We sell to smallholders and market gardeners who own small tractors and want a seedbed in one pass.
We need a tractor-mounted rotary tiller, driven by the power take-off (PTO), for this range.

1. Volume: 400 a year.
2. Tractors: 25 to 37 kW at the PTO, at 540 rpm. Full power comes in bursts, and nothing may yield under it. The PTO shaft and its slip clutch are bought separately; they need an ISO 500 type 1 input (1 3/8 in, six splines).
3. Hitch: ISO 730 category 1. Lower pins 22 mm, with 683 mm between their shoulders; top-link pin 19 mm, 460 mm above the lower pins.
4. One pass must cover wheel marks 1,500 mm wide over the tyres.
5. At 3 km/h no slice of soil may be longer than 100 mm.
6. Depth is set by hand in at least three steps, the deepest 150 mm.
7. The bed is left level, and thrown soil is kept in at the top and rear.
8. Overall width at most 2,200 mm, for gateways and trailers.
9. Mass at most 400 kg, for the tractors' lift.
10. It works in wet, stony soil and is stored outdoors. The parts that cut the soil must be changeable one at a time, in the field, with hand tools.
11. The drive needs no tensioning or other adjustment, and its oil level can be checked without taking off a cover.
12. Our works cuts, forms, welds, machines and paints metal and cuts gears. Suppliers near us do castings, forgings, heat treatment, plating, mouldings in rubber and plastic, and standard parts.

The designer's answer:

## What the tractor puts in

37 kW at 540 rpm is 37,000 / (2π × 9) = 654 N m at the input. The slip clutch must be set no higher.

For slices, 3 km/h is 833 mm/s. With three tines of each hand in one plane, 100 mm slices need at least 167 rpm. I choose 211 rpm: 833 / 3.52 / 3 = 79 mm.

- Cross shaft, after 13:19 bevel gears: 654 × 19/13 = 956 N m at 369 rpm.
- Rotor, after 16:28 teeth: 956 × 28/16 = 1,673 N m.
- Force at the tine tips, 217 mm out: 1,673 / 0.217 = 7.7 kN. One tine on a stone may take it all.

For transport I allow 3 g on 400 kg, with the centre of mass about 0.37 m behind the lower pins. The top link then pulls 11.8 × 0.37 / 0.460 = 9.5 kN. Each lower pin carries 5.9 kN down and 4.7 kN along, 7.5 kN together.

## Getting the power down to the rotor

| Choice | Alternative | Why it loses |
|---|---|---|
| Drive at one end | Drive in the middle | The gear case is 90 mm thick with its cover and would leave an untilled strip at least that wide |
| Gears | Roller chain | On a 50 mm sprocket radius it pulls 19 kN; it stretches and needs a tensioner, against need 11 |
| Three spur gears | Two | Over the 360 mm between shafts, 16:28 needs a lower gear of 229 mm pitch radius, outside the tines |
| Idler of 38 teeth | 34 | The cross shaft drops to 330 mm above the rotor; clearing its tube leaves 7 mm of the 50 mm rails, against 31 mm |
| Rotor of 217 mm radius | 280 mm | It would reach 150 mm deep, but the gear train, deck and frame all grow by 63 mm |

The last row costs us need 6. The gear case hangs 116 mm below the rotor axis and runs over untilled ground, with an 8 mm skid under it. That leaves 217 − 116 − 8 = 93 mm at most. Need 6 comes first, so the larger rotor must win after all.

## The gear train

The spur gears are module 6, our largest hob, and 40 mm wide. The tooth force is 956 / 0.048 = 19.9 kN. With a form factor of 0.32, the top gear's root sees 19,900 / (40 × 6 × 0.32) = 260 MPa. The bevel pinion's sees more: 654 / 0.040 = 16.4 kN, and 16,400 / (20 × 6.1 × 0.32) = 420 MPa. So the gears are case-hardened.

The three axles lie on one line, so the idler gets this force twice: 40 kN on a stub cast into the case. Its 3210 bearing has a static rating of only about 42 kN; the 6308 beside the top gear carries 22 kN against 24 kN. At the bearing's shoulder, 16.5 mm from mid-gear, a 50 mm stub sees 54 MPa, and about 2.5 times that, 135 MPa, at its 1 mm fillet; EN-GJS-500-7 yields at 320 MPa. Hence ductile iron and a 23 mm floor.

Torsion at the spline roots is 150 MPa in the input shaft (28.1 mm), 149 MPa in the cross shaft (32 mm) and 144 MPa in the rotor's drive stub (39 mm).

## A rotor that meets stones

Nine flanges at 198 mm pitch carry six tines each, 27 of each hand. Each flange is turned 15° from the last, so two or three tines enter at a time.

Each tine has two M12 bolts 40 mm apart. A tine taking all 7.7 kN loads a bolt with up to 32 kN, or 380 MPa on its thread section; the bolts are class 10.9. At the blade's end, 91 mm to the side, the force also twists the 70 × 6 mm shank: 3 × 7,700 × 91 / (70 × 6²) = 834 MPa. Hardened 42CrMo4 yields in shear near 650 MPa.

The 88.9 × 6 tube sees 28 MPa in torsion and, with a stone at mid-length, 7.7 kN × 1,847 mm / 4 / 30,360 mm³ = 117 MPa in bending. Its ends run in self-aligning bearings, because a welded frame does not hold two seats 1.8 m apart in line. At the driven end the rotor gear brings 21 kN and a stone up to 7.7 kN more, 29 kN together. A ball bearing 1310 has a static rating of about 14 kN, so its races could dent. That end therefore has a spherical roller bearing 21310: same size, also self-aligning, about 100 kN static, but dearer. The outboard end carries little more than the stone's 7.7 kN and keeps the 1310. Two lip seals guard each bearing.

## Frame, hitch and mast

Two 50 × 50 × 4 beams, a folded deck and the ends make the frame. The deck clears the tines by 23 mm. Two 20 × 50 rails carry the lower pins 98 mm ahead of the front beam's middle: 5.9 kN × 98 mm / 8,333 mm³ = 69 MPa.

The mast plates start at the rails and lean in to 54 mm apart at the top link, leaving the middle open for the PTO shaft. Nothing encloses the turning clutch there. Braces take the link's pull to the rear of the rails.

## Depth and the finished bed

Each skid pivots in front and hangs on a strap with four depth holes behind. One bolt comes out to change depth; the other two are slackened. A hinged back plate levels the bed by its weight, and a chain stops its fall.

## Pieces and processes at 400 a year

| Pieces | Material | Process, and what it asks |
|---|---|---|
| Beams, deck, ends, bracket, support and shaft tubes, covers | S235 | Sawn, or laser cut and folded; the rear cap turned; stock thicknesses |
| Rails, mast plates, braces, skids, back plate | S355 | Laser cut, bent where needed; inside radius at least the thickness |
| Rotor tube, flanges, idle stub | S355 | Sawn, cut or turned, then welded in a jig |
| Shaft tube's flanges | S355 | Turned, welded to the tube |
| Drive stub, cross shaft, hitch pins | 42CrMo4 | Turned or sawn, milled, drilled; the drive stub is preheated for welding |
| Tines | 42CrMo4 | Cut, bent at 20 mm radius, hardened, edge ground |
| Gears, input shaft | 16MnCr5 | Turned, teeth and splines cut; gears case-hardened |
| Top housing, rotor hubs, hub cap | Cast iron | Sand cast and machined; draft, and stock on seats |
| Side housing | Ductile iron | Same; 1.5° draft |
| Gaskets | NBR | Cut from sheet |

Bought: ball bearings 6207, 6307, 6308 (two), 3210 and 1310, a spherical roller bearing 21310, shaft seals, circlips, plugs, a grease nipple, chain, shackles and fasteners. Bolts are zinc-flake coated against wet soil.

## Order of assembly

1. Weld and paint the frame, rotor, shaft tube, skids and back plate.
2. Bolt the tines to the rotor; fit its outboard hub.
3. Join the top gearbox, shaft tube, side housing and driven hub into one drive unit.
4. Set the rotor in the frame, lower the drive unit beside it and slide it in over the drive stub.
5. Fit the spur gears, their retainers and the cover from outside.
6. Add skids, back plate, mast, hitch pins and chain.

## Check against the brief

| Need | Verdict |
|---|---|
| 1 Volume | Met: the processes suit 400 a year |
| 2 Input | Met: 34.87 mm, six splines |
| 2 No yielding at 37 kW | Missed: a tine's shank yields on a stone, and two bearings have under a tenth to spare (item 3 below); the rest to be tested |
| 3 Lower pins, top hole | Met: 21.9 mm on 683 mm; 19.5 mm hole |
| 3 Mast height | Met: 460 mm |
| 4 Wheel marks | Met: 1,750 mm over the tines |
| 5 Slice | Met: 79 mm |
| 6 Steps | Met: 87, 63, 40 and 17 mm with the frame tipped 9° forward; about 51, 28 and 7 mm when level, the fourth hole holding the tines clear |
| 6 Deepest 150 mm | Missed: 87 mm (item 1 below) |
| 7 Level bed, soil kept in | To be tested |
| 8 Width | Met: 1,991 mm |
| 9 Mass | Open: 360 kg by estimate with the 217 mm rotor; the larger one (item 1 below) may use up the 40 kg left, so its mass must be worked out, then weighed |
| 10 Soil, stones, weather | Tines change singly with two bolts each; wear and sealing to be tested |
| 11 No adjustment, oil check | Met: all gears; a level plug in each gearbox |
| 12 Works, suppliers | Met: only castings, heat treatment, plating and standard parts are bought |

Weak spots still open:

- 37 kW is a peak, not a steady duty. Held without a break, I estimate 230 h of L10 life for the idler's bearing (740 h at 25 kW) and 70 to 90 h for the rotor's welds. The buyer must name the hours at full power, and both be sized for them.
- Neighbouring flanges leave 198 − 2 × 83 = 32 mm between their cuts. The soil there has to break out by itself; a trial must show that it does, or the flanges stand closer.
- Neither gearbox has a drain plug; old oil is drawn out through the filler until one is added.
- Without the guard of item 2 below, the centre panel leaves room for a slip clutch about 155 mm across. Where it passes over the front beam, 64 mm below the shaft's axis, it must stay under 128 mm.

## To do next

None of this is in the model below yet, and all of it holds up release:

1. Lengthen the tines to a radius of 217 + 150 − 87 = 280 mm. The gear train, deck and frame grow with them; their sums and the mass must be redone.
2. Fit a guard round the input and slip clutch, overlapping the PTO shaft's own. The centre panel and front beam must be moved to make room for both guard and clutch.
3. Give the idler, and the cross shaft beside the top gear, bearings of a higher static rating. Make the tines 8 mm thick: 834 × 6² / 8² = 469 MPa.

design.py (build123d, millimetres) builds the pieces and their assembly, and ends with product, the parts list, where each made piece names the folder of its shop programs. Its other words: bodies: what moves as one, the first standing still; joins: how the copies of a body hold; joints: a tree, each at 0 in the pose drawn; holds_by: the pair that keeps a setting, or hand, or load; stops: copies that meet at the end of a range; couples: gears, screws, belts and cables; order: each copy with the way it comes from, and how far; show: about six seconds of the product at work; stands: false if it is held, hung or bolted down; set: formed after fitting; slings: cloth or cord fast to two bodies; digs: goes into the ground; in_place: wound, tied or threaded where it sits; yearly: how many are made in a year; spec: the ratings, loads, sizes and flows of such a product. Part 1 of 2:

FILE: design.py
"""Tractor-mounted rotary tiller, 6 ft, gear driven."""
from math import acos, asin, atan2, cos, degrees, dist, hypot, pi, radians, sin, tan

from build123d import *


def polar(r, angle, start=(0, 0)):
    return (start[0] + r * cos(radians(angle)), start[1] + r * sin(radians(angle)))


def heading(p, q):
    return degrees(atan2(q[1] - p[1], q[0] - p[0]))


def shaft(bearing):
    """Radius of the seat under a bearing: m5, 0.02 tight."""
    return bearing[0] / 2 + 0.01


def seat(bearing):
    """Radius of the bore round a bearing: N7, 0.02 tight."""
    return bearing[1] / 2 - 0.01


def ring(r, count, z=0, start=0, way=1):
    """Places on a bolt circle; the bolts go in against way * z."""
    return [Pos(*polar(r, start + 360 * k / count), z) * Rot(90 - 90 * way, 0, 0) for k in range(count)]


# Sizes are in the frame: x along the rotor from its middle; pairs are (y to the rear, z up) from the rotor's axis.
AXIS_Z, LEAN = 218, 15  # the parked machine
PITCHES = {6: 1, 8: 1.25, 10: 1.5, 12: 1.75, 16: 2, 20: 2.5, 13.7: 1.411, 21.3: 1.814}
CLEAR = {6: 6.6, 8: 9, 10: 11, 12: 13, 16: 17}
NPT_QUARTER, NPT_HALF = 13.7, 21.3  # 1/4-18 NPT and 1/2-14 NPT ports
GASKET, GASKET_FREE = 1, 1.2  # bolted down, and as cut
WELD_PLAY, END_FLOAT, CAST_R = 0.3, 0.7, 4

# Frame
HALF, FRONT, REAR, TOP = 915, -265, 300, 290
BEAM, BEAM_WALL, BEAM_R = 50, 4, 6
ANGLE_H, ANGLE_W, ANGLE_T = 75, 50, 6
INSIDE = HALF - ANGLE_T
BEAM_Y = (FRONT + BEAM / 2, REAR - BEAM / 2)
SHEET, SHEET_R = 3, 3
DECK_LIP, DECK_EAVES, DECK_SLOPE, DECK_CROWN = 9, 222.5, 175, 241.5
END_T, END_R = 10, 12
RAIL_X, RAIL_T, RAIL_H, RAIL_FRONT, RAIL_REAR, RAIL_SCALLOP = 313, 20, 50, -372, REAR, 33
RAIL_Z = TOP + RAIL_H / 2
GUSSET_L, GUSSET_H, GUSSET_T, GUSSET_LAND = 130, 45, 10, 6
BRACKET_W, BRACKET_T, BRACKET_R, BRACKET_EDGE = 116, 6, 8, 25
NOTCH_R, NOTCH_DEEP = 97, 22  # the drive angle clears the tube flange

# Hitch and mast: ISO 730 category 1
PIN_D, PIN_SPAN, PIN_L, PIN_COLLAR, LINCH_D, LINCH_AT, TOP_PIN_HOLE = 22, 683, 86, 38, 12, 66, 19.5
PIN_HOLE, PIN_THREAD, PIN_THREAD_L = 22.5, 20, 29
LOWER_PIN, MAST_FOOT, BRACE_FOOT = (-338, RAIL_Z), (-125, RAIL_Z), (232, RAIL_Z)
TOP_PIN, MAST_TIE, BRACE_HEAD = (-302, 775), (-307, 720), (-232, 780)
MAST_T, MAST_R, MAST_GAP = 8, 10, 54
MAST_KNEE, MAST_NECK, MAST_TOP = 352, 672, 815
MAST_FOOT_Y, MAST_NECK_Y, MAST_TOP_Y = (-378, -78), (-346, -184), (-324, -208)
MAST_IN = RAIL_X - MAST_T - MAST_GAP / 2
MAST_SLANT, MAST_SIDE = degrees(atan2(MAST_IN, MAST_NECK - MAST_KNEE)), hypot(MAST_IN, MAST_NECK - MAST_KNEE)
BRACE_W, BRACE_T, BRACE_R, BRACE_END, BRACE_FLATS = 50, 10, 12, 26, (120, 65)
SPACER_D, SPACER_WALL = 33.7, 8
PANEL_FOLD, PANEL_BOLTS = ((-122, 119), (-190, 365)), ((-155, 122), (-206, 316))  # (y, up the mast's side)
PANEL_FLANGE, PANEL_RAKE = 44, 35

# Rotor
TUBE_D, TUBE_WALL, TUBE_END = 88.9, 6, 845
FLANGES, FLANGE_PITCH, FLANGE_D, FLANGE_T, FLANGE_PHASE, STAGGER = 9, 198, 200, 10, 227, 15
TINES, TINE_CIRCLE = 6, 78
TINE_T, TINE_R, TINE_BEND, TINE_SHANK, TINE_BLADE = 6, 20, 78, 164, 74
TINE_TRAIL, TINE_LEAD, TINE_ROOT = 15, 85, (20, 56)  # the shank stands beside the radius, so that it is swept back
TINE_BEVEL, TINE_LAND = 20, 1
TINE_HOLES = [polar(TINE_CIRCLE, k * 180 / TINES) for k in (1, 2)]

# Bearings and seals: bore, outside, width
B6207, B6307, B6308, B3210, B1310 = (35, 72, 17), (35, 80, 21), (40, 90, 23), (50, 90, 30.2), (50, 110, 27)
INPUT_SEAL, CROSS_SEAL, ROTOR_SEAL = (35, 72, 8), (40, 62, 7), (60, 80, 8)
FRONT_CLIP, IDLER_CLIP = (75, 2.5, 2.65), (93.5, 3, 3.15)  # DIN 472: groove diameter, ring, groove width
WASHER_D, WASHER_T, LOCK_T, END_TAP = 62, 5, 2.5, 21  # at the shafts' ends

# Six-spline faces: major, minor, width
PTO_SPLINE = (34.87, 28.1, 8.64)  # ISO 500 type 1, 1 3/8 in
PTO_L, PTO_GROOVE_AT, PTO_GROOVE_D, PTO_GROOVE_R = 78, 38, 29.4, 6.8
PINION_SPLINE, CROSS_SPLINE, ROTOR_SPLINE = (44, 35.2, 11), (40, 32, 10), (48, 39, 12)
SPLINE_PLAY, SPLINE_ROOM, SLOT_R = 0.1, 1, 0.8

# Gears: teeth, shift. 13:19 and 16:28 make 211 rpm of 540
MODULE, GEAR_W, BACKLASH, GEAR_HUB, HUB_FILLET = 6, 40, 0.25, 56, 1.2
TOP_GEAR, ROTOR_GEAR = (16, 0.2), (28, 0.2)
IDLER_GEAR = (38, -0.2)  # not 34: module 6 is the largest hob, and the shaft tube must clear the rails
BEVEL_MODULE, BEVEL_FACE, BEVEL_ADDENDUM = 7, 20, 0.9
PINION, CROWN = (13, 0.2), (19, -0.2)  # the pinion is splined to its shaft, to give the cutter room
CONE = BEVEL_MODULE / 2 * hypot(PINION[0], CROWN[0])
PINION_Z, CROWN_Z = (54, 76, 88), (43, 62, 69)  # recess, back and hub, from the cones' apex

# Side gearbox; its z runs outward from the frame's end
CASE_LINE = 79.5  # the line of its three axles
IDLER_V = MODULE * (ROTOR_GEAR[0] + IDLER_GEAR[0]) / 2
CROSS_V = IDLER_V + MODULE * (IDLER_GEAR[0] + TOP_GEAR[0]) / 2
IDLER, CROSS = polar(IDLER_V, CASE_LINE), polar(CROSS_V, CASE_LINE)
CASE_ROUNDS = ((0, 114), (IDLER_V, 141), (CROSS_V, 97))  # along that line: centre, radius
CASE_DEEP, CASE_WALL, CASE_FLOOR, DRAFT = 83, 18, 23, 1.5  # the floor bears 40 kN on the idler's stub
GEAR_Z, IDLER_LIP, STUB_FOOT, STUB_FILLET = 27, 3.5, 66, 1  # the fillet is the largest that a 3210 clears
IDLER_SEAT = GEAR_Z + IDLER_LIP
COVER_T, COVER_TAP, COVER_BOLT_AT, LEVEL_PLUG, VENT_ANGLE = 6, 16, (106, 224, 348, 460, 574), (-20, 140), 40
LUG_T, RIB_T, RIB_H = 12, 10, 42
CASE_BOLTS = ((-143, 264), (-112, 256), (199, 264), (231, 264))
SPIGOT_D, FLANGE_RIM, FLANGE_CIRCLE, PLATE_T, FLANGE_TAP = 146, 188, 83, 12, 14.5  # hubs and tube flanges share these

# Top gearbox, about the crossing of its two axes
BOX_LEFT, BOX_RIGHT, BOX_FRONT, BOX_REAR, BOX_WALL = -76, 76, -115, 112, 9
SNOUT, SNOUT_R, CAP_T, CAP_PITCH, SUPPORT_PITCH = 116, 14, 8, 42, 40
FRONT_BEARING, STUB_END = -102, -206
EYE_X, EYE_Z, EYE_D, EYE_R, EYE_T, EYE_FOOT = 30, 120, 25, 26, 16, (60, 70)
FILL_X, FILL_Z, FILL_BOSS, FILL_TAP = -12, 100, (20, 17, 14), 25
LEVEL_X, LEVEL_Z, LEVEL_TAP = 47, -20, 42  # the oil reaches the bearings' lowest balls
BLIND_BOSS_X, BLIND_BOSS = -56, (5, 3.5, 5)
PIPE_D, PIPE_WALL = 60.3, 5
BOX_FACE = BOX_RIGHT + GASKET
CAP_FACE = BOX_REAR + GASKET + CAP_T

# Turned pieces: (radius, z) of the outside and of the bore, both from the low end up
SPIGOT_R = SPIGOT_D / 2 - 0.03
HUB_FACE, HUB_NOSE = 22, -82
HUB_SEAT = HUB_FACE - B1310[2]
HUB_OUT = [(53, HUB_NOSE), (54, -50), (66, -PLATE_T), (FLANGE_RIM / 2, -PLATE_T), (FLANGE_RIM / 2, 0), (SPIGOT_R, 0), (SPIGOT_R, HUB_FACE - 1), (SPIGOT_R - 1, HUB_FACE)]
HUB_BORE = [(46, HUB_NOSE), (46, -30), (31.5, -30), (31.5, -24), (ROTOR_SEAL[1] / 2, -24), (ROTOR_SEAL[1] / 2, -7), (42, HUB_SEAT), (seat(B1310), HUB_SEAT), (seat(B1310), HUB_FACE - 1), (seat(B1310) + 0.5, HUB_FACE)]
HUB_CAP_T, HUB_CAP_H, HUB_CAP_CIRCLE, HUB_CAP_TAP = 6, 27, 64, 12
HUB_CAP_OUT = [(SPIGOT_D / 2 - 1, 0), (SPIGOT_D / 2 - 1.3, HUB_CAP_T), (55, HUB_CAP_T, 3), (40, HUB_CAP_H, 5)]
HUB_CAP_BORE = [(50, 0), (36, HUB_CAP_H - 7, 3), (0, HUB_CAP_H - 7)]
NECK_WAIST, NECK_SOCKET, NECK_END, NECK_SEAL = 24, 30, 42, 32  # the seal's seat is measured from the spigot's end
TOP_SPIGOT, SIDE_SPIGOT = -8, -CASE_FLOOR  # the side flange reaches through the floor, so that its bearing stands close to the top gear
PLUG_R, PLUG_Z = TUBE_D / 2 - TUBE_WALL - 0.1, (TUBE_END - HALF - 50, TUBE_END - HALF + 8)
STUB_OUT = [(PLUG_R - 2, PLUG_Z[0]), (PLUG_R, PLUG_Z[0] + 2), (PLUG_R, PLUG_Z[1]), (ROTOR_SEAL[0] / 2, PLUG_Z[1] + 8), (ROTOR_SEAL[0] / 2, HUB_SEAT - 4), (ROTOR_SEAL[0] / 2 - 1.5, HUB_SEAT), (shaft(B1310), HUB_SEAT)]
IDLE_END, DRIVE_END = HUB_FACE - 0.5, GEAR_Z + GEAR_W - 0.5  # short, so that the end washers clamp
STUB_LANDS = ((ROTOR_SEAL[0] / 2, PLUG_Z[1] + 8, HUB_SEAT - 3), (shaft(B1310), HUB_SEAT, IDLE_END))  # ground: radius, from, to
IDLE_STUB_OUT = STUB_OUT + [(shaft(B1310), IDLE_END - 1), (shaft(B1310) - 1, IDLE_END)]
DRIVE_STUB_OUT = STUB_OUT + [(shaft(B1310), IDLE_END - 1), (ROTOR_SPLINE[0] / 2, IDLE_END), (ROTOR_SPLINE[0] / 2, DRIVE_END - 1), (ROTOR_SPLINE[0] / 2 - 1, DRIVE_END)]
INPUT_END = PINION_Z[2] + B6307[2] - 1
INPUT_OUT = [(PTO_SPLINE[1] / 2, STUB_END), (PTO_SPLINE[0] / 2, STUB_END + 6), (PTO_SPLINE[0] / 2, STUB_END + PTO_L + 7), (shaft(B6207), STUB_END + PTO_L + 8), (shaft(B6207), FRONT_BEARING + B6207[2]),
             (22, FRONT_BEARING + B6207[2]), (22, 37), (25, 40), (25, PINION_Z[0]), (PINION_SPLINE[0] / 2, PINION_Z[0]), (PINION_SPLINE[0] / 2, PINION_Z[2] - 0.5),
             (shaft(B6307), PINION_Z[2] - 0.5), (shaft(B6307), INPUT_END - 1), (shaft(B6307) - 1, INPUT_END)]
CROSS_ENDS, CROSS_BAR = (CROWN_Z[0], HALF + GEAR_Z + GEAR_W), 41
CROSS_LANDS = ((CROSS_ENDS[0], BOX_FACE + TOP_SPIGOT + NECK_SEAL + 2), (HALF - SIDE_SPIGOT - NECK_SEAL - 2, CROSS_ENDS[1]))
COLLAR_T, PIN_GRIP = PIN_SPAN / 2 - RAIL_X - RAIL_T, RAIL_T + MAST_T
PIN_END = 3 - PIN_GRIP - PIN_THREAD_L
PIN_OUT = [(PIN_THREAD / 2 - 2, PIN_END), (PIN_THREAD / 2, PIN_END + 2), (PIN_THREAD / 2, 7 - PIN_GRIP), (PIN_D / 2, 8 - PIN_GRIP), (PIN_D / 2, 0), (PIN_COLLAR / 2, 0), (PIN_COLLAR / 2, COLLAR_T),
           (PIN_D / 2 - 0.05, COLLAR_T), (PIN_D / 2 - 0.05, COLLAR_T + PIN_L - 4), (PIN_D / 2 - 3, COLLAR_T + PIN_L)]

# Skids: the runner's underside, from its heel on the floor; SOLE and NOSE are directions
# They stand at their highest, just under the side gearbox. With the top link drawn in 9 degrees, so that the soles lie flat there,
# the strap's holes let the tines 87, 63, 40 and 17 into firm ground. With the frame level they cut 50 deep.
SKID_W, SKID_T, SKID_R, SKID_IN, SOLE, NOSE = 65, 8, 30, 15, 171, 148
NOSE_L, SOLE_L, TAIL_L, HEEL_BACK, PIVOT_AT, STRAP_AT = 145, 340, 90, 170, 102, 65
HEEL = polar(AXIS_Z, LEAN - 90, polar(HEEL_BACK, LEAN))
KNEE = polar(SOLE_L, SOLE, HEEL)
RUNNER = [polar(NOSE_L, NOSE, KNEE), KNEE, HEEL, polar(TAIL_L, LEAN, HEEL)]
EAR_W, EAR_T, EAR_TOP, EAR_R, FRONT_EAR_H, REAR_EAR_H = 50, 10, 20, 12, 89, 50
PIVOT = polar(SKID_T + FRONT_EAR_H, NOSE - 90, polar(PIVOT_AT, NOSE, KNEE))
STRAP_FOOT = polar(SKID_T + REAR_EAR_H, SOLE - 90, polar(STRAP_AT, SOLE, HEEL))
STRAP_W, STRAP_T, STRAP_ANGLE, STRAP_FIRST, STRAP_PITCH, STRAP_HOLES = 40, 8, 85, 80, 20, 4
STRAP_BOLT = polar(STRAP_FIRST, STRAP_ANGLE, STRAP_FOOT)
SKID_FACES = ((HALF + LUG_T, 1), (-HALF - END_T, -1))

# Back plate: x down the plate from the hinge, y square to it
HINGE, ROD_D, ROD_HOLE, HINGE_D, HINGE_WALL = (250, 190), 16, 16.5, 21.3, 2.3
ROD_BEND, ROD_LEG, ROD_TAIL, ROD_WASHER_T, COTTER_D = 24, 40, 18, 3, 4
FLAP_L, FLAP_HALF, FLAP_LIP, FLAP_RIB = 560, 905, 40, 170
FLAP_FACE = HINGE_D / 2 + SHEET
HINGE_HEIGHT = AXIS_Z + HINGE[1] * cos(radians(LEAN)) - HINGE[0] * sin(radians(LEAN))
FLAP_ANGLE = LEAN - degrees(asin(HINGE_HEIGHT / hypot(FLAP_L, FLAP_LIP - FLAP_FACE)) - atan2(FLAP_LIP - FLAP_FACE, FLAP_L))  # its lip lies on the floor
POST_T, POST_HEAD, POST_EYE, POST_FOOT = 15, 14, (55, 50), (-45, 5)
TAB_T, TAB_AT, TAB_EYE, TAB_FOOT = 10, 450, (100, 120), (-95, 50)  # the chain lug
LINK_D, LINK_P, LINK_W, LINKS, SHACKLE_D, SHACKLE_HALF, SHACKLE_L = 6, 42, 24, 9, 8, 12.5, 40

FRAME = Pos(0, 0, AXIS_Z) * Rot(-LEAN, 0, 0)
UP = (Align.CENTER, Align.CENTER, Align.MIN)
DOWN = (Align.CENTER, Align.CENTER, Align.MAX)


def at(x, point=(0, 0), turn=0, way=1):
    """A place in the frame: the piece's z runs along way * x, its y up, and it is turned about x."""
    return FRAME * Pos(x, *point) * Rot(turn, 0, 0) * Location(Plane.YZ) * Rot(0, 90 - 90 * way, 0)


# Features that several pieces share
def face(points, r=0, plane=Plane.XY):
    """A polygon with corners of radius r; a point's third number is a radius of its own."""
    corners = [tuple(p[:2]) for p in points]
    clockwise = sum(a[0] * b[1] - a[1] * b[0] for a, b in zip(corners, corners[1:] + corners)) < 0
    with BuildSketch(plane) as sketch:
        Polygon(*(corners[::-1] if clockwise else corners), align=None)
        if r:
            fillet(sketch.vertices(), r)
        for x, y, radius in (p for p in points if len(p) > 2):
            fillet(sketch.vertices().sort_by_distance((x, y, 0))[0], radius)
    return sketch.sketch


def pad(points, t, r=0, plane=Plane.XY):
    extrude(face(points, r, plane), t)


def wedge(middle, t, low, high, plane):
    """The section of a cast rib, t thick at its foot."""
    top = t / 2 - (high - low) * tan(radians(DRAFT))
    return face([(middle - t / 2, low), (middle + t / 2, low), (middle + top, high), (middle - top, high)], plane=plane)


def lathe(outside, bore=None, mode=Mode.ADD):
    bore = bore or [(0, outside[0][1])]
    axis = [(0, outside[-1][1])] if bore[-1][0] == 0 else []
    revolve(face([*outside, *axis, *bore[::-1]], plane=Plane.XZ), Axis.Z, mode=mode)


def holes(points, d):
    with Locations(*points):
        Hole(d / 2)


def tap(places, d, deep):
    """Blind tapped holes; the drill goes two pitches further."""
    core, end = (d - PITCHES[d]) / 2, deep + 2 * PITCHES[d]
    with BuildPart(mode=Mode.PRIVATE) as hole:
        lathe([(0.01, -end - 0.6 * core), (core, -end), (core, -deep), (d / 2, -deep), (d / 2, 0)])
    with Locations(*places):
        add(hole.part, mode=Mode.SUBTRACT)


def strip(points, t, r, width):
    """Bent strip along z, from the corners of its middle line."""
    with BuildSketch() as section:
        with BuildLine():
            FilletPolyline(*points, radius=r + t / 2)
        trace(line_width=t)
    extrude(section.sketch, width / 2, dir=(0, 0, 1), both=True)


def bend(plane, p, q, angle, r, t):
    """A bend to the left of the edge p-q of the sheet on plane; gives the plane that the next flat starts on, at p."""
    p, q = plane.from_local_coords(p), plane.from_local_coords(q)
    edge = Plane(p, q - p, plane.z_dir)
    axis = Axis(p + plane.z_dir * (t + r if angle > 0 else -r), edge.x_dir if angle > 0 else -edge.x_dir)
    revolve(edge * Face(Wire.make_polygon([(0, 0, 0), ((q - p).length, 0, 0), ((q - p).length, 0, t), (0, 0, t)])), axis, abs(angle))
    return Plane(axis.position + (p - axis.position).rotate(axis, abs(angle)), edge.x_dir, plane.z_dir.rotate(axis, abs(angle)))


def tube(d, wall, length):
    with BuildPart() as part:
        Cylinder(d / 2, length, align=UP)
        Hole(d / 2 - wall)
    return part.part


def disc(d, t, bore, bolts=(), hole=0):
    with BuildPart() as part:
        Cylinder(d / 2, t, align=UP)
        Hole(bore / 2)
        if bolts:
            holes(bolts, hole)
    return part.part


def spline_floor(spline):
    """Half the width of the flat between two splines, and its distance from the axis."""
    return polar(spline[1] / 2, 30 - degrees(asin(spline[2] / spline[1])))[::-1]


def splines(spline, start, end):
    """Six gaps with round ends, full from z = start to end."""
    half, floor = spline_floor(spline)
    for k in range(6):
        out = Vector(*polar(1, 30 + 60 * k))
        with BuildSketch(Plane(out * floor + Vector(0, 0, (start + end) / 2), (0, 0, 1), out), mode=Mode.PRIVATE) as gap:
            SlotCenterToCenter(abs(end - start), 2 * half)
        extrude(gap.sketch, 8, taper=-30, mode=Mode.SUBTRACT)


def spline_bore(spline):
    return spline[1] + SPLINE_ROOM


def spline_slots(spline):
    with BuildSketch(mode=Mode.PRIVATE) as slots:
        with PolarLocations(0, 3, angular_range=180):
            RectangleRounded(spline[0] + SPLINE_ROOM, spline[2] + SPLINE_PLAY, SLOT_R)
    extrude(slots.sketch, 200, both=True, mode=Mode.SUBTRACT)


# Frame
def make_beam():
    with BuildPart() as beam:
        with BuildSketch():
            RectangleRounded(BEAM, BEAM, BEAM_R)
            RectangleRounded(BEAM - 2 * BEAM_WALL, BEAM - 2 * BEAM_WALL, BEAM_R - BEAM_WALL, mode=Mode.SUBTRACT)
        extrude(amount=INSIDE, both=True)
    return beam.part


def make_deck():
    with BuildPart() as deck:
        front = [(FRONT + DECK_LIP, TOP - BEAM), (FRONT + DECK_LIP, DECK_EAVES), (FRONT + DECK_SLOPE, DECK_CROWN)]
        strip(front + [(FRONT + REAR - y, z) for y, z in front[::-1]], SHEET, SHEET_R, 2 * INSIDE)
    return deck.part


def make_end_angle():
    """Its corner lies on the x axis, its legs along +y and +z."""
    with BuildPart() as angle:
        pad([(0, 0), (ANGLE_H, 0), (ANGLE_H, ANGLE_T), (ANGLE_T, ANGLE_T), (ANGLE_T, ANGLE_W), (0, ANGLE_W)], REAR - FRONT, plane=Plane.YZ.offset(FRONT))
    return angle.part


def on_angle(point):
    return (point[0], TOP + ANGLE_T - point[1])


def make_drive_angle():
    with BuildPart() as angle:
        add(make_end_angle())
        with Locations(on_angle(CROSS)):
            Cylinder(NOTCH_R, NOTCH_DEEP, align=UP, mode=Mode.SUBTRACT)
        holes(map(on_angle, CASE_BOLTS), CLEAR[12])
    return angle.part


HUB_BOLTS = ring(FLANGE_CIRCLE, 6, start=30)
END_OUTLINE = [(-232, TOP), (-182, 5), (0, -114), (205, -42), (280, 180), (280, TOP)]
END_EAR = [(CROSS[0] + 80, TOP), (CROSS[0] + 22, CROSS[1] + 36), (CROSS[0] - 22, CROSS[1] + 36), (CROSS[0] - 100, TOP)]  # carries and closes the support tube

def make_end_plate():
    with BuildPart() as plate:
        pad(END_OUTLINE + END_EAR, END_T, r=END_R)
        Hole(SPIGOT_D / 2 + 0.2)
        holes([HINGE], ROD_HOLE)
        holes([PIVOT, STRAP_BOLT], CLEAR[12])
        holes(HUB_BOLTS, 10)  # tapped M10
    return plate.part


def make_rail():
    with BuildPart() as rail:
        pad([(RAIL_FRONT, TOP), (RAIL_REAR, TOP), (RAIL_REAR, TOP + RAIL_H), (RAIL_FRONT, TOP + RAIL_H)], RAIL_T, r=3)
        holes([CROSS], 2 * RAIL_SCALLOP)
        holes([LOWER_PIN], PIN_HOLE)
        holes([MAST_FOOT, BRACE_FOOT], CLEAR[16])
    return rail.part


def make_gusset():
    with BuildPart() as gusset:
        pad([(0, 0), (GUSSET_L, 0), (GUSSET_L, GUSSET_LAND), (GUSSET_LAND, GUSSET_H), (0, GUSSET_H)], GUSSET_T)
    return gusset.part

BRACKET_HOLES = [Pos(CROSS[0] + CAP_FACE + BRACKET_T, CROSS[1] - CAP_PITCH, s * CAP_PITCH) * Rot(0, 90, 0) for s in (1, -1)]


def make_bracket():
    with BuildPart() as bracket:
        y, z = CROSS[0] + CAP_FACE + BRACKET_T / 2, TOP + BRACKET_T / 2
        strip([(y, CROSS[1] - CAP_PITCH + BRACKET_EDGE), (y, z), (REAR - BEAM_R, z)], BRACKET_T, BRACKET_R, BRACKET_W)
        holes(BRACKET_HOLES, CLEAR[8])
    return bracket.part


def eye_plate(foot, eye, t):
    with BuildPart() as post:
        with BuildSketch():
            with BuildLine():
                upper, lower = [polar(POST_HEAD, heading((x, 0), eye) + s * (90 - degrees(asin(POST_HEAD / dist((x, 0), eye)))), eye) for x, s in zip(foot, (1, -1))]
                Polyline(upper, (foot[0], 0), (foot[1], 0), lower)
                RadiusArc(lower, upper, -POST_HEAD)
            make_face()
        extrude(amount=t / 2, both=True)
        holes([eye], CLEAR[SHACKLE_D])
    return post.part


def make_chain_post():
    return eye_plate(POST_FOOT, POST_EYE, POST_T)


def make_chain_lug():
    return eye_plate(TAB_FOOT, TAB_EYE, TAB_T)


SUPPORT_BOLTS = ring(SUPPORT_PITCH * 2**0.5, 4, start=45)
SUPPORT_L = HALF + BOX_LEFT - PLATE_T / 2


def make_support_tube():
    return tube(PIPE_D, PIPE_WALL, SUPPORT_L)


def make_support_flange():
    with BuildPart() as flange:
        with BuildSketch():
            RectangleRounded(SNOUT, SNOUT, SNOUT_R)
        extrude(amount=PLATE_T)
        Hole((PIPE_D + WELD_PLAY) / 2)
        holes(SUPPORT_BOLTS, CLEAR[10])
    return flange.part


# Mast: the pieces of the driven side lie in the frame's own axes
MAST_FACE = Plane((RAIL_X - MAST_T / 2, 0, MAST_KNEE), (0, 1, 0), (cos(radians(MAST_SLANT)), 0, sin(radians(MAST_SLANT)))).offset(-MAST_T / 2)


def make_mast_plate_left():
    with BuildPart() as plate:
        back = (MAST_R + MAST_T / 2) * tan(radians(MAST_SLANT / 2))
        foot, (a, b) = Plane.YZ.offset(RAIL_X - MAST_T), MAST_FOOT_Y
        pad([(a, TOP + 1), (b, TOP + 1), (b, MAST_KNEE - back), (a, MAST_KNEE - back)], MAST_T, plane=foot)
        side = bend(foot, (a, MAST_KNEE - back), (b, MAST_KNEE - back), -MAST_SLANT, MAST_R, MAST_T)
        p, q = [(y - a, MAST_SIDE - 2 * back) for y in MAST_NECK_Y]
        pad([(0, 0), (b - a, 0), q, p], MAST_T, plane=side)
        head = bend(side, p, q, MAST_SLANT, MAST_R, MAST_T)
        pad([(0, 0), (q[0] - p[0], 0), *[(y - MAST_NECK_Y[0], MAST_TOP - MAST_NECK - back) for y in MAST_TOP_Y[::-1]]], MAST_T, plane=head)
        for points, d in (([LOWER_PIN], PIN_HOLE), ([TOP_PIN], TOP_PIN_HOLE), ([MAST_FOOT, MAST_TIE, BRACE_HEAD], CLEAR[16])):
            holes([Location(Plane.YZ) * Pos(p) for p in points], d)
        holes([Location(MAST_FACE) * Pos(p) for p in PANEL_BOLTS], CLEAR[10])
    return plate.part


def make_mast_plate_right():
    return mirror(make_mast_plate_left(), Plane.YZ)


def make_centre_panel():
    with BuildPart() as panel:
        low, high = [MAST_FACE.from_local_coords(p) for p in PANEL_FOLD]
        front = Plane((0, low.Y, low.Z), (1, 0, 0), Vector(1, 0, 0).cross(high - low))
        angle = front.z_dir.get_angle(-MAST_FACE.z_dir)
        inward = front.z_dir.cross(high - low).normalized() * (SHEET_R + SHEET) * tan(radians(angle / 2))
        p, q = [tuple(front.to_local_coords(v + inward))[:2] for v in (high, low)]
        pad([(0, p[1]), p, q, (0, q[1])], SHEET, plane=front)
        flange, length = bend(front, p, q, angle, SHEET_R, SHEET), dist(p, q)
        pad([(0, 0), (length, 0), (length + PANEL_RAKE, PANEL_FLANGE), (PANEL_RAKE, PANEL_FLANGE)], SHEET, plane=flange)
        with Locations(*[Location(MAST_FACE) * Pos(p) for p in PANEL_BOLTS]):
            Cylinder(CLEAR[10] / 2, 3 * SHEET, mode=Mode.SUBTRACT)
        mirror(about=Plane.YZ)
    return panel.part


BRACE_L, BRACE_OUT = dist(BRACE_HEAD, BRACE_FOOT), RAIL_X - MAST_GAP / 2


def make_brace():
    with BuildPart() as brace:
        strip([(-BRACE_END, 0), (BRACE_FLATS[0], 0), (BRACE_L - BRACE_FLATS[1], BRACE_OUT), (BRACE_L + BRACE_END, BRACE_OUT)], BRACE_T, BRACE_R, BRACE_W)
        holes([Pos(x, 0) * Rot(90, 0, 0) for x in (0, BRACE_L)], CLEAR[16])
    return brace.part


def make_long_spacer():
    return tube(SPACER_D, SPACER_WALL, MAST_GAP)


def make_short_spacer():
    return tube(SPACER_D, SPACER_WALL, MAST_GAP - 2 * BRACE_T)


def make_hitch_pin():
    with BuildPart() as pin:
        lathe(PIN_OUT)
        holes([Pos(0, 0, COLLAR_T + LINCH_AT) * Rot(90, 0, 0)], LINCH_D)
    return pin.part


# Rotor
def make_rotor_tube():
    return tube(TUBE_D, TUBE_WALL, 2 * TUBE_END)


def make_rotor_flange():
    return disc(FLANGE_D, FLANGE_T, TUBE_D + WELD_PLAY, ring(TINE_CIRCLE, 2 * TINES), CLEAR[12])


def make_idle_stub():
    with BuildPart() as stub:
        lathe(IDLE_STUB_OUT)
        tap([Pos(0, 0, IDLE_END)], 12, END_TAP)
    return stub.part


def make_drive_stub():
    with BuildPart() as stub:
        lathe(DRIVE_STUB_OUT)
        splines(ROTOR_SPLINE, HUB_FACE, DRIVE_END)
        tap([Pos(0, 0, DRIVE_END)], 12, END_TAP)
    return stub.part


def bent_tine():
    """The right tine before its edge is ground, and the plane of its blade."""
    with BuildPart() as tine:
        p, q, width = (TINE_SHANK, TINE_LEAD), (TINE_SHANK, TINE_TRAIL), TINE_LEAD - TINE_TRAIL
        near, far = TINE_ROOT
        pad([p, (near, TINE_LEAD, TINE_T), (near, far, TINE_T), (far, TINE_TRAIL, TINE_T), q], TINE_T)
        blade = bend(Plane.XY, p, q, -TINE_BEND, TINE_R, TINE_T)
        pad([(0, 0), (width, 0), (width, TINE_BLADE), (0, TINE_BLADE)], TINE_T, plane=blade)
        holes(TINE_HOLES, CLEAR[12])
    return tine.part, blade


def make_tine_right():
    bent, blade = bent_tine()
    with BuildPart() as tine:
        add(bent)
        with Locations(Location(blade) * Pos(0, 0, TINE_LAND) * Rot(0, -TINE_BEVEL, 0)):
            Box(8 * TINE_T, 4 * TINE_BLADE, 2 * TINE_T, align=UP, mode=Mode.SUBTRACT)  # the cutting edge
    return tine.part


def make_tine_left():
    return mirror(make_tine_right(), Plane.XY)


CAP_SCREWS = ring(HUB_CAP_CIRCLE, 4, start=45)


def make_rotor_hub():
    with BuildPart() as hub:
        lathe(HUB_OUT, HUB_BORE)
        holes(HUB_BOLTS, CLEAR[10])
        tap([Pos(0, 0, HUB_FACE) * p for p in CAP_SCREWS], 6, HUB_CAP_TAP)
    return hub.part


def make_hub_cap():
    with BuildPart() as cap:
        lathe(HUB_CAP_OUT, HUB_CAP_BORE)
        holes(CAP_SCREWS, CLEAR[6])
        Hole(3)  # tapped M6 for the grease nipple
    return cap.part


def make_end_washer():
    return disc(WASHER_D, WASHER_T, CLEAR[12])


# Gears
def involute(m, z, shift, r):
    """Half a tooth's angle at radius r."""
    inv = lambda a: tan(a) - a
    return degrees((pi / 2 + 2 * shift * tan(radians(20)) - BACKLASH / m) / z + inv(radians(20)) - inv(acos(min(1, m * z / 2 * cos(radians(20)) / r))))


def tip_radius(gear):
    return MODULE * (gear[0] / 2 + 1 + gear[1])


def spur_teeth(gear):
    z, shift = gear
    root, tip = tip_radius(gear) - 2.25 * MODULE, tip_radius(gear)
    low = root + (0.47 - shift / 4) * MODULE
    radii = [low + (tip - low) * (k / 4) ** 1.5 for k in range(5)]
    foot = involute(MODULE, z, shift, low) + degrees((0.38 + 1.4 / z - shift / 4) * MODULE / root)  # the root's fillet, wider on small gears
    with BuildSketch() as teeth:
        with BuildLine():
            for a in (360 * k / z for k in range(z)):
                for s in (1, -1):
                    flank = Spline([polar(r, a + s * involute(MODULE, z, shift, r)) for r in radii])
                    TangentArc(polar(root, a + s * foot), flank @ 0, tangent=polar(1, a + s * (foot - 90)))
                RadiusArc(*[polar(tip, a + s * involute(MODULE, z, shift, tip)) for s in (1, -1)], tip)
                RadiusArc(polar(root, a + 360 / z - foot), polar(root, a + foot), root)
        make_face()
    return teeth.sketch


def spur_gear(gear, spline, hub):
    with BuildPart() as wheel:
        extrude(spur_teeth(gear), GEAR_W, dir=(0, 0, 1))
        lathe([(hub[0], -hub[1]), (hub[0], 0, HUB_FILLET), (hub[0] + 5, 0), (hub[0] + 5, GEAR_W)])
        Hole(spline_bore(spline) / 2)
        spline_slots(spline)
    return wheel.part


TOP_HUB, ROTOR_HUB = (GEAR_HUB / 2, GEAR_Z + SIDE_SPIGOT - END_FLOAT), (34, GEAR_Z - HUB_FACE)  # radius and length; the top gear floats, the rotor gear clamps its bearing
IDLER_BORE = [(B3210[1] / 2 - 4, 0), (B3210[1] / 2 - 4, IDLER_LIP), (seat(B3210), IDLER_LIP), (seat(B3210), GEAR_W)]


def make_top_gear():
    return spur_gear(TOP_GEAR, CROSS_SPLINE, TOP_HUB)


def make_rotor_gear():
    return spur_gear(ROTOR_GEAR, ROTOR_SPLINE, ROTOR_HUB)


def make_idler_gear():
    with BuildPart() as wheel:
        extrude(spur_teeth(IDLER_GEAR), GEAR_W, dir=(0, 0, 1))
        lathe(IDLER_BORE, mode=Mode.SUBTRACT)
        with Locations((0, 0, IDLER_LIP + B3210[2])):
            Cylinder(IDLER_CLIP[0] / 2, IDLER_CLIP[2], align=UP, mode=Mode.SUBTRACT)
    return wheel.part


def cone_angle(gear):
    return degrees(asin(BEVEL_MODULE * gear[0] / 2 / CONE))


def bevel_blank(gear, levels, spline):
    """Outside and bore of a straight bevel gear whose apex is the origin."""
    a, toe, (recess, back, hub) = cone_angle(gear), 1 - BEVEL_FACE / CONE, levels
    tip = polar(BEVEL_MODULE * (BEVEL_ADDENDUM + gear[1]), -a, polar(CONE, 90 - a))
    on_cone = lambda length, z: ((length - z * cos(radians(a))) / sin(radians(a)), z)
    toe_tip, bore = (tip[0] * toe, tip[1] * toe), spline_bore(spline) / 2
    return [toe_tip, tip, on_cone(CONE, back), (GEAR_HUB / 2, back, HUB_FILLET), (GEAR_HUB / 2, hub)], [toe_tip, on_cone(CONE * toe, recess), (bore, recess), (bore, hub)]


def bevel_gap(gear):
    """The gap at the heel, across the +x side of the pitch cone: involutes of the back cone."""
    a = cone_angle(gear)
    z = gear[0] / cos(radians(a))
    pitch = BEVEL_MODULE * z / 2
    base, tip = pitch * cos(radians(20)), pitch + BEVEL_MODULE * (BEVEL_ADDENDUM + gear[1]) + 1
    radii = [base + (tip - base) * (k / 4) ** 1.5 for k in range(5)]
    flank = [polar(r, 180 / z - involute(BEVEL_MODULE, z, gear[1], r), (-pitch, 0)) for r in radii]
    with BuildSketch(Plane(Rot(0, a, 0) * Pos(0, 0, CONE))) as gap:
        with BuildLine():
            for s in (1, -1):
                Spline([(x, s * y) for x, y in flank])
            (x, y), (u, v) = flank[0], flank[-1]
            ThreePointArc((x, y), (x - y, 0), (x, -y))  # a full round root, for a ball mill
            Line((u, v), (u, -v))
        make_face()
    return gap.sketch.face()


def bevel_gear(gear, levels, spline):
    outside, bore = bevel_blank(gear, levels, spline)
    gap = Solid.make_loft([scale(bevel_gap(gear), f, about=(0, 0, 0)).face().outer_wire() for f in (0.97 - BEVEL_FACE / CONE, 1.03)], ruled=True)
    with BuildPart() as wheel:
        lathe(outside, bore[1:])
        with PolarLocations(0, gear[0]):
            add(gap, mode=Mode.SUBTRACT)
        spline_slots(spline)
    return wheel.part


def make_bevel_pinion():
    return bevel_gear(PINION, PINION_Z, PINION_SPLINE)


def make_bevel_gear():
    return bevel_gear(CROWN, CROWN_Z, CROSS_SPLINE)


# Top gearbox
def make_input_shaft():
    with BuildPart() as spindle:
        lathe(INPUT_OUT)
        with Locations((0, 0, STUB_END + PTO_GROOVE_AT)):
            Torus(PTO_GROOVE_D / 2 + PTO_GROOVE_R, PTO_GROOVE_R, mode=Mode.SUBTRACT)  # for the clutch hub's cross bolt
        splines(PTO_SPLINE, STUB_END, STUB_END + PTO_L)
        splines(PINION_SPLINE, PINION_Z[0], PINION_Z[2])
    return spindle.part


CROSS_SPLINES = ((CROSS_ENDS[0], CROWN_Z[2]), (HALF - SIDE_SPIGOT, CROSS_ENDS[1]))
CROSS_TAPS = [Pos(0, 0, CROSS_ENDS[0]) * Rot(180, 0, 0), Pos(0, 0, CROSS_ENDS[1])]


def make_cross_shaft():
    with BuildPart() as spindle:
        lathe([(shaft(B6308), z) for z in CROSS_LANDS[0]] + [(CROSS_BAR / 2, CROSS_LANDS[0][1]), (CROSS_BAR / 2, CROSS_LANDS[1][0])] + [(shaft(B6308), z) for z in CROSS_LANDS[1]])
        for start, end in CROSS_SPLINES:
            splines(CROSS_SPLINE, start, end)
        tap(CROSS_TAPS, 12, END_TAP)
    return spindle.part


BARREL_R = FLANGE_RIM / 2
BARREL_OUT = [(72, BOX_LEFT), (72, -63, CAST_R), (BARREL_R, -38, 12), (BARREL_R, BOX_RIGHT)]
BARREL_ROOM = [(32, -66, 6), (44, -55, 6), (66, -55, 6), (BARREL_R - BOX_WALL, -34, 6), (BARREL_R - BOX_WALL, 44, 6), (SPIGOT_D / 2, 56)]
ALONG_X, ALONG_Y = Location(Plane.YZ), Rot(-90, 0, 0)
TUBE_BOLTS = ring(FLANGE_CIRCLE, 6)
REAR_BOLTS = ring(CAP_PITCH * 2**0.5, 4, start=45)  # the first two are the lower ones
BOX_TAPS = [([ALONG_X * Pos(0, 0, BOX_RIGHT) * p for p in TUBE_BOLTS], 10, FLANGE_TAP),
            ([ALONG_X * Pos(0, 0, BOX_LEFT) * Rot(180, 0, 0) * p for p in SUPPORT_BOLTS], 10, FLANGE_TAP + 1),
            ([ALONG_Y * Pos(0, 0, BOX_REAR) * p for p in REAR_BOLTS], 8, 18)]
BOX_FILL, BOX_LEVEL = Pos(FILL_X, 0, FILL_Z), Pos(LEVEL_X, BOX_FRONT, LEVEL_Z) * Rot(90, 0, 0)
BOX_EYE = Pos(EYE_X, 0, EYE_Z) * ALONG_X

def box_casting(stock=0):
    """The outside of the top housing, parted at z = 0; stock stands on its four machined faces."""
    with BuildPart() as box:
        with BuildPart(mode=Mode.PRIVATE) as barrel:
            lathe([(BARREL_OUT[0][0], BOX_LEFT - stock), *BARREL_OUT[1:-1], (BARREL_R, BOX_RIGHT + stock)])
        add(ALONG_X * barrel.part)
        half, lean = SNOUT / 2, SNOUT / 2 * tan(radians(DRAFT))
        section = face([(half + lean, 0), (half, half), (-half, half), (-half - lean, 0), (-half, -half), (half, -half)], SNOUT_R, Plane.XZ.offset(-BOX_REAR - stock))
        extrude(section, BOX_REAR - BOX_FRONT + 2 * stock, dir=(0, -1, 0))
        fillet(box.edges(Select.NEW), CAST_R)
        with Locations(BOX_FILL):
            Cone(*FILL_BOSS, align=DOWN)
        fillet(box.edges(Select.NEW), CAST_R / 2)
        with BuildPart(mode=Mode.PRIVATE) as eye:  # lifting eye
            (wide, low), tip = EYE_FOOT, 2 * EYE_Z - EYE_FOOT[1]
            pad([(-wide, low), (wide, low), (0, tip, EYE_R)], 2 * EYE_T, plane=Plane.YZ.offset(EYE_X - EYE_T))
            extrude(wedge(EYE_X, EYE_T, low, tip, Plane.XZ), 2 * wide, both=True, mode=Mode.INTERSECT)
        add(eye.part)
        fillet(box.edges(Select.NEW), CAST_R)
    return box.part


def box_room(stock=0, prints=0):
    """The room in the top housing with its three bores; less stock and with prints, its core."""
    with BuildPart() as room:
        mouth = SPIGOT_D / 2 - stock
        lathe([*BARREL_ROOM[:-1], (mouth, BARREL_ROOM[-1][1] + stock), (mouth, BOX_RIGHT + prints)])
        with Locations(*[Pos(0, 0, BLIND_BOSS_X) * p for p in SUPPORT_BOLTS]):
            Cone(*BLIND_BOSS, align=UP, mode=Mode.SUBTRACT)  # keeps the tapped holes out of the oil
        fillet(room.edges(Select.NEW), CAST_R / 2)
    with BuildPart() as bores:
        add(ALONG_X * room.part)
        with Locations(ALONG_Y):
            Cylinder(seat(B6307) - stock, BOX_REAR + prints, align=UP)
            Cylinder(seat(B6207) - stock, prints - BOX_FRONT, align=DOWN)
    return bores.part

def make_top_housing():
    with BuildPart() as box:
        add(box_casting())
        add(box_room(), mode=Mode.SUBTRACT)
        with Locations(ALONG_Y * Pos(0, 0, FRONT_BEARING)):
            Cylinder(FRONT_CLIP[0] / 2, FRONT_CLIP[2], align=DOWN, mode=Mode.SUBTRACT)
        for places, d, deep in BOX_TAPS:
            tap(places, d, deep)
        tap([BOX_FILL], NPT_HALF, FILL_TAP)
        tap([BOX_LEVEL], NPT_QUARTER, LEVEL_TAP)
        with Locations(BOX_EYE):
            Cylinder(EYE_D / 2, EYE_T, mode=Mode.SUBTRACT)
    return box.part


CAP_SPIGOT, CAP_RING = BOX_REAR + GASKET - PINION_Z[2] - B6307[2], (B6307[1] / 2 - 5, B6307[1] / 2 - 0.1)


def square_cover(t):
    with BuildSketch() as plate:
        RectangleRounded(SNOUT, SNOUT, SNOUT_R)
    extrude(plate.sketch, t)
    holes(REAR_BOLTS, CLEAR[8])


def make_rear_cap():
    with BuildPart() as cap:
        square_cover(CAP_T)
        Cylinder(CAP_RING[1], CAP_SPIGOT, align=DOWN)  # holds the bearing's outer ring
        Cylinder(CAP_RING[0], CAP_SPIGOT, align=DOWN, mode=Mode.SUBTRACT)
    return cap.part


def make_cap_gasket():
    with BuildPart() as gasket:
        square_cover(GASKET_FREE)
        Hole(B6307[1] / 2 + 0.5)
    return gasket.part


def make_flange_gasket():
    return disc(FLANGE_RIM, GASKET_FREE, SPIGOT_D + 1, TUBE_BOLTS, CLEAR[10])


def neck_blank(spigot):
    """Outside and bore of a flange of the shaft tube, whose spigot ends at that z."""
    shoulder, seal, socket = spigot + B6308[2], spigot + NECK_SEAL, (PIPE_D + WELD_PLAY) / 2
    return ([(SPIGOT_R - 1, spigot), (SPIGOT_R, spigot + 1), (SPIGOT_R, 0), (FLANGE_RIM / 2, 0), (FLANGE_RIM / 2, PLATE_T), (55, PLATE_T), (55, NECK_WAIST), (38, NECK_END)],
            [(seat(B6308) + 0.5, spigot), (seat(B6308), spigot + 1), (seat(B6308), shoulder), (33, shoulder), (CROSS_SEAL[1] / 2, shoulder + 1.5), (CROSS_SEAL[1] / 2, seal),
             (23, seal), (23, NECK_SOCKET), (socket, NECK_SOCKET), (socket, NECK_END)])


def neck(spigot):
    with BuildPart() as flange:
        lathe(*neck_blank(spigot))
        holes(TUBE_BOLTS, CLEAR[10])
    return flange.part


def make_tube_flange():
    return neck(TOP_SPIGOT)


def make_side_flange():
    return neck(SIDE_SPIGOT)


SHAFT_TUBE_X = BOX_FACE + NECK_SOCKET + 1
SHAFT_TUBE_L = HALF + BOX_FACE - 2 * SHAFT_TUBE_X


def make_shaft_tube():
    return tube(PIPE_D, PIPE_WALL, SHAFT_TUBE_L)


# Side gearbox
def case_half(grow):
    """The front half of the outline, from the top down: three rounds and their tangents."""
    (v0, r0), (v1, r1), (v2, r2) = [(polar(v, CASE_LINE), r + grow) for v, r in CASE_ROUNDS]
    upper, lower = degrees(acos((r1 - r2) / dist(v1, v2))), degrees(acos((r0 - r1) / dist(v0, v1)))
    with BuildLine(mode=Mode.PRIVATE) as half:
        arcs = [CenterArc(v, r, CASE_LINE + a, b - a) for v, r, a, b in ((v2, r2, 0, upper), (v1, r1, upper, lower), (v0, r0, lower, 180))]
        for a, b in zip(arcs, arcs[1:]):
            Line(a @ 1, b @ 0)
    return Wire(half.edges())


CASE_MIDDLE = Plane((0, 0, 0), z_dir=polar(1, CASE_LINE + 90))


def case_outline(grow=0):
    half = case_half(grow)
    return Face(Wire([*half.edges(), *half.mirror(CASE_MIDDLE).edges()]))


def cover_bolts():
    path = case_half(-CASE_WALL / 2)
    front = [path.position_at(s / path.length) for s in COVER_BOLT_AT]
    rear = [v - CASE_MIDDLE.z_dir * 2 * v.dot(CASE_MIDDLE.z_dir) for v in front]
    return [Pos(v) for v in (path @ 0, *front, path @ 1, *rear[::-1])]


def case_wall(grow_low, low, grow_high, high):
    return Solid.make_loft([(Pos(0, 0, z) * case_outline(grow)).outer_wire() for grow, z in ((grow_low, low), (grow_high, high))], ruled=True)


CASE_LUGS = ([(-160, 297), (-160, 240), (-70, 205), (-40, 297)], [(140, 297), (252, 297), (278, 168), (150, 150)],
             [polar(36, 120, PIVOT), polar(36, 225, PIVOT), (-90, -30), (-90, 70)], [polar(34, 50, STRAP_BOLT), polar(34, -50, STRAP_BOLT), (80, -50), (90, 20)])
CASE_RIBS = ((-148, -62, 283), (255, 166, 228))  # y of tip and root, z


def case_casting(stock=0):
    """The side housing as cast, parted at its back; stock stands on the rim."""
    slope = tan(radians(DRAFT))
    with BuildPart() as case:
        add(case_wall(CASE_DEEP * slope, 0, -stock * slope, CASE_DEEP + stock))
        for lug in CASE_LUGS:
            extrude(face(lug, LUG_T), LUG_T, taper=2 * DRAFT)
            fillet(case.edges(Select.NEW).group_by(Axis.Z)[-1], CAST_R)
        for tip, root, z in CASE_RIBS:
            with BuildPart(mode=Mode.PRIVATE) as rib:
                pad([(tip, LUG_T - 1), (tip + (root - tip) / 20, LUG_T + 3), (root, LUG_T + RIB_H), (root, LUG_T - 1)], 2 * RIB_T, plane=Plane.XZ.offset(-z - RIB_T))
                extrude(wedge(z, RIB_T, 0, CASE_DEEP, Plane.YZ), REAR, both=True, mode=Mode.INTERSECT)
            add(rib.part)
            fillet(case.edges(Select.NEW), CAST_R / 2)
        wall = CASE_WALL + (CASE_DEEP - CASE_FLOOR) * slope
        with BuildPart(mode=Mode.PRIVATE) as room:
            add(case_wall(-wall, CASE_FLOOR, stock * slope - CASE_WALL, CASE_DEEP + stock))
            fillet(room.edges().group_by(Axis.Z)[0], CAST_R)
        add(room.part, mode=Mode.SUBTRACT)
        with BuildPart(mode=Mode.PRIVATE) as boss:
            lathe([(STUB_FOOT / 2 + 8, CASE_FLOOR - 1), (STUB_FOOT / 2 + 8, CASE_FLOOR), (STUB_FOOT / 2 + 2, CASE_FLOOR, CAST_R), (STUB_FOOT / 2, IDLER_SEAT - 5)])
        add(Pos(IDLER) * boss.part)
    return case.part


STUB_TOP = IDLER_SEAT + B3210[2] - 0.5
CASE_VENT = Pos(*polar(CASE_ROUNDS[2][1] + 2, VENT_ANGLE, CROSS), GEAR_Z + GEAR_W / 2) * Rot(0, 0, VENT_ANGLE) * Rot(0, 90, 0)
CASE_TAPS = [Pos(*centre, GASKET) * p * Rot(180, 0, 0) for centre, bolts in (((0, 0), HUB_BOLTS), (CROSS, TUBE_BOLTS)) for p in bolts]


def make_side_housing():
    with BuildPart() as case:
        add(case_casting())
        with BuildPart(mode=Mode.PRIVATE) as stub:
            foot, collar = IDLER_SEAT - 5, STUB_FOOT / 2 - 2
            lathe([(STUB_FOOT / 2, foot - 1), (STUB_FOOT / 2, foot), (collar, foot, STUB_FILLET), (collar, IDLER_SEAT), (shaft(B3210), IDLER_SEAT, STUB_FILLET), (shaft(B3210), STUB_TOP)])
        add(Pos(IDLER) * stub.part)
        holes([(0, 0), CROSS], SPIGOT_D)
        with Locations((0, 0), CROSS):
            Cylinder(FLANGE_RIM / 2 + 1, GASKET, align=UP, mode=Mode.SUBTRACT)
        holes([*CASE_BOLTS, PIVOT, STRAP_BOLT], CLEAR[12])
        holes([HINGE], ROD_HOLE)
        tap(CASE_TAPS, 10, FLANGE_TAP)
        tap([Pos(*IDLER, STUB_TOP)], 12, END_TAP)
        tap([Pos(0, 0, CASE_DEEP) * p for p in cover_bolts()], 8, COVER_TAP)
        tap([CASE_VENT], NPT_HALF, FILL_TAP)
    return case.part


def make_side_cover():
    with BuildPart() as cover:
        extrude(case_outline(), COVER_T, dir=(0, 0, 1))
        holes(cover_bolts(), CLEAR[8])
        holes([LEVEL_PLUG], NPT_QUARTER)
    return cover.part


def make_cover_gasket():
    with BuildPart() as gasket:
        extrude(case_outline() - case_outline(-CASE_WALL), GASKET_FREE, dir=(0, 0, 1))
        holes(cover_bolts(), CLEAR[8])
    return gasket.part


# Skids
def make_runner():
    with BuildPart() as runner:
        ways = [atan2(b[1] - a[1], b[0] - a[0]) for a, b in zip(RUNNER, RUNNER[1:])]
        middle = [polar(SKID_T / 2 / cos((b - a) / 2), degrees(a + b) / 2 + 90, p) for p, a, b in zip(RUNNER, ways[:1] + ways, ways + ways[-1:])]
        strip(middle, SKID_T, SKID_R, SKID_W)
    return runner.part


def skid_ear(height):
    with BuildPart() as ear:
        pad([(-EAR_W / 2, -height), (EAR_W / 2, -height), (EAR_W / 2, EAR_TOP, EAR_R), (-EAR_W / 2, EAR_TOP, EAR_R)], EAR_T)
        Hole(CLEAR[12] / 2)
    return ear.part


def make_front_ear():
    return skid_ear(FRONT_EAR_H)


def make_rear_ear():
    return skid_ear(REAR_EAR_H)


def make_depth_strap():
    with BuildPart() as strap:
        steps = [STRAP_FIRST + k * STRAP_PITCH for k in range(STRAP_HOLES)]
        with BuildSketch():
            SlotCenterPoint((steps[-1] / 2, 0), (0, 0), STRAP_W)
        extrude(amount=STRAP_T)
        holes([(x, 0) for x in (0, *steps)], CLEAR[12])
    return strap.part


# Back plate
def make_back_plate():
    with BuildPart() as plate:
        under, fold = Plane((0, HINGE_D / 2, 0), (1, 0, 0), (0, 1, 0)), SHEET + SHEET_R
        end, half, relief = FLAP_L - fold, FLAP_HALF - fold, 2 * SHEET
        pad([(-HINGE_D / 2, -half), (end, -half), (end, half), (-HINGE_D / 2, half)], SHEET, plane=under)
        for p, q in (((end, half - relief), (end, relief - half)), ((FLAP_RIB, half), (end - relief, half)), ((end - relief, -half), (FLAP_RIB, -half))):
            flange = bend(under, p, q, -90, SHEET_R, SHEET)
            pad([(0, 0), (dist(p, q), 0), (dist(p, q), FLAP_LIP - fold), (0, FLAP_LIP - fold)], SHEET, plane=flange)
    return plate.part


HINGE_PLAY = 3  # end play, more than sawn tube and welded frame scatter
HINGE_L = 2 * HALF - HINGE_PLAY


def make_hinge_tube():
    return tube(HINGE_D, HINGE_WALL, HINGE_L)


ROD_ENDS = (-HALF - END_T - ROD_TAIL, HALF + LUG_T - 2.5)
COTTER_X = -HALF - END_T - ROD_WASHER_T - COTTER_D / 2


def make_hinge_rod():
    with BuildPart() as rod:
        with BuildLine(Plane.XZ):
            FilletPolyline((0, ROD_ENDS[0]), (0, ROD_ENDS[1] + ROD_BEND), (ROD_BEND + ROD_LEG, ROD_ENDS[1] + ROD_BEND), radius=ROD_BEND)
        with BuildSketch(Plane.XY.offset(ROD_ENDS[0])):
            Circle(ROD_D / 2)
        sweep()
        holes([Pos(0, 0, COTTER_X) * Rot(0, 90, 0)], COTTER_D)
    return rod.part


# Bought parts
HEXAGONS = {6: (10, 4), 8: (13, 5.3), 10: (16, 6.4), 12: (18, 7.5), 16: (24, 10)}


def hexagon(flats, height):
    with BuildPart(mode=Mode.PRIVATE) as head:
        with BuildSketch():
            RegularPolygon(flats / 2, 6, major_radius=False)
        extrude(amount=height)
        Cone(0.475 * flats + 1.732 * height, 0.475 * flats, height, align=UP, mode=Mode.INTERSECT)
    add(head.part)


def make_bolt(d, length):
    with BuildPart() as bolt:
        hexagon(*HEXAGONS[d])
        Cylinder(d / 2, length, align=DOWN)
    return bolt.part


def make_nut(d):
    with BuildPart() as nut:
        hexagon(1.5 * d, d)
        lathe([(1.08 * d, 0), (1.08 * d, 0.15 * d), (0.7 * d, 0.3 * d)])
        Hole(d / 2)
    return nut.part


def make_inner_ring(d, outside, w):
    with BuildPart() as inner:
        r = d / 2 + 0.16 * (outside - d)
        lathe([(r, 0), (r, w)], [(d / 2 + 1, 0), (d / 2, 1), (d / 2, w - 1), (d / 2 + 1, w)])
    return inner.part


def make_outer_ring(d, outside, w):
    """With the balls and their cage, as a narrower band."""
    with BuildPart() as outer:
        r, land, balls = outside / 2, outside / 2 - 0.13 * (outside - d), d / 2 + 0.16 * (outside - d) + 0.1
        lathe([(r - 1, 0), (r, 1), (r, w - 1), (r - 1, w)], [(land, 0), (land, 1), (balls, 1), (balls, w - 1), (land, w - 1), (land, w)])
    return outer.part
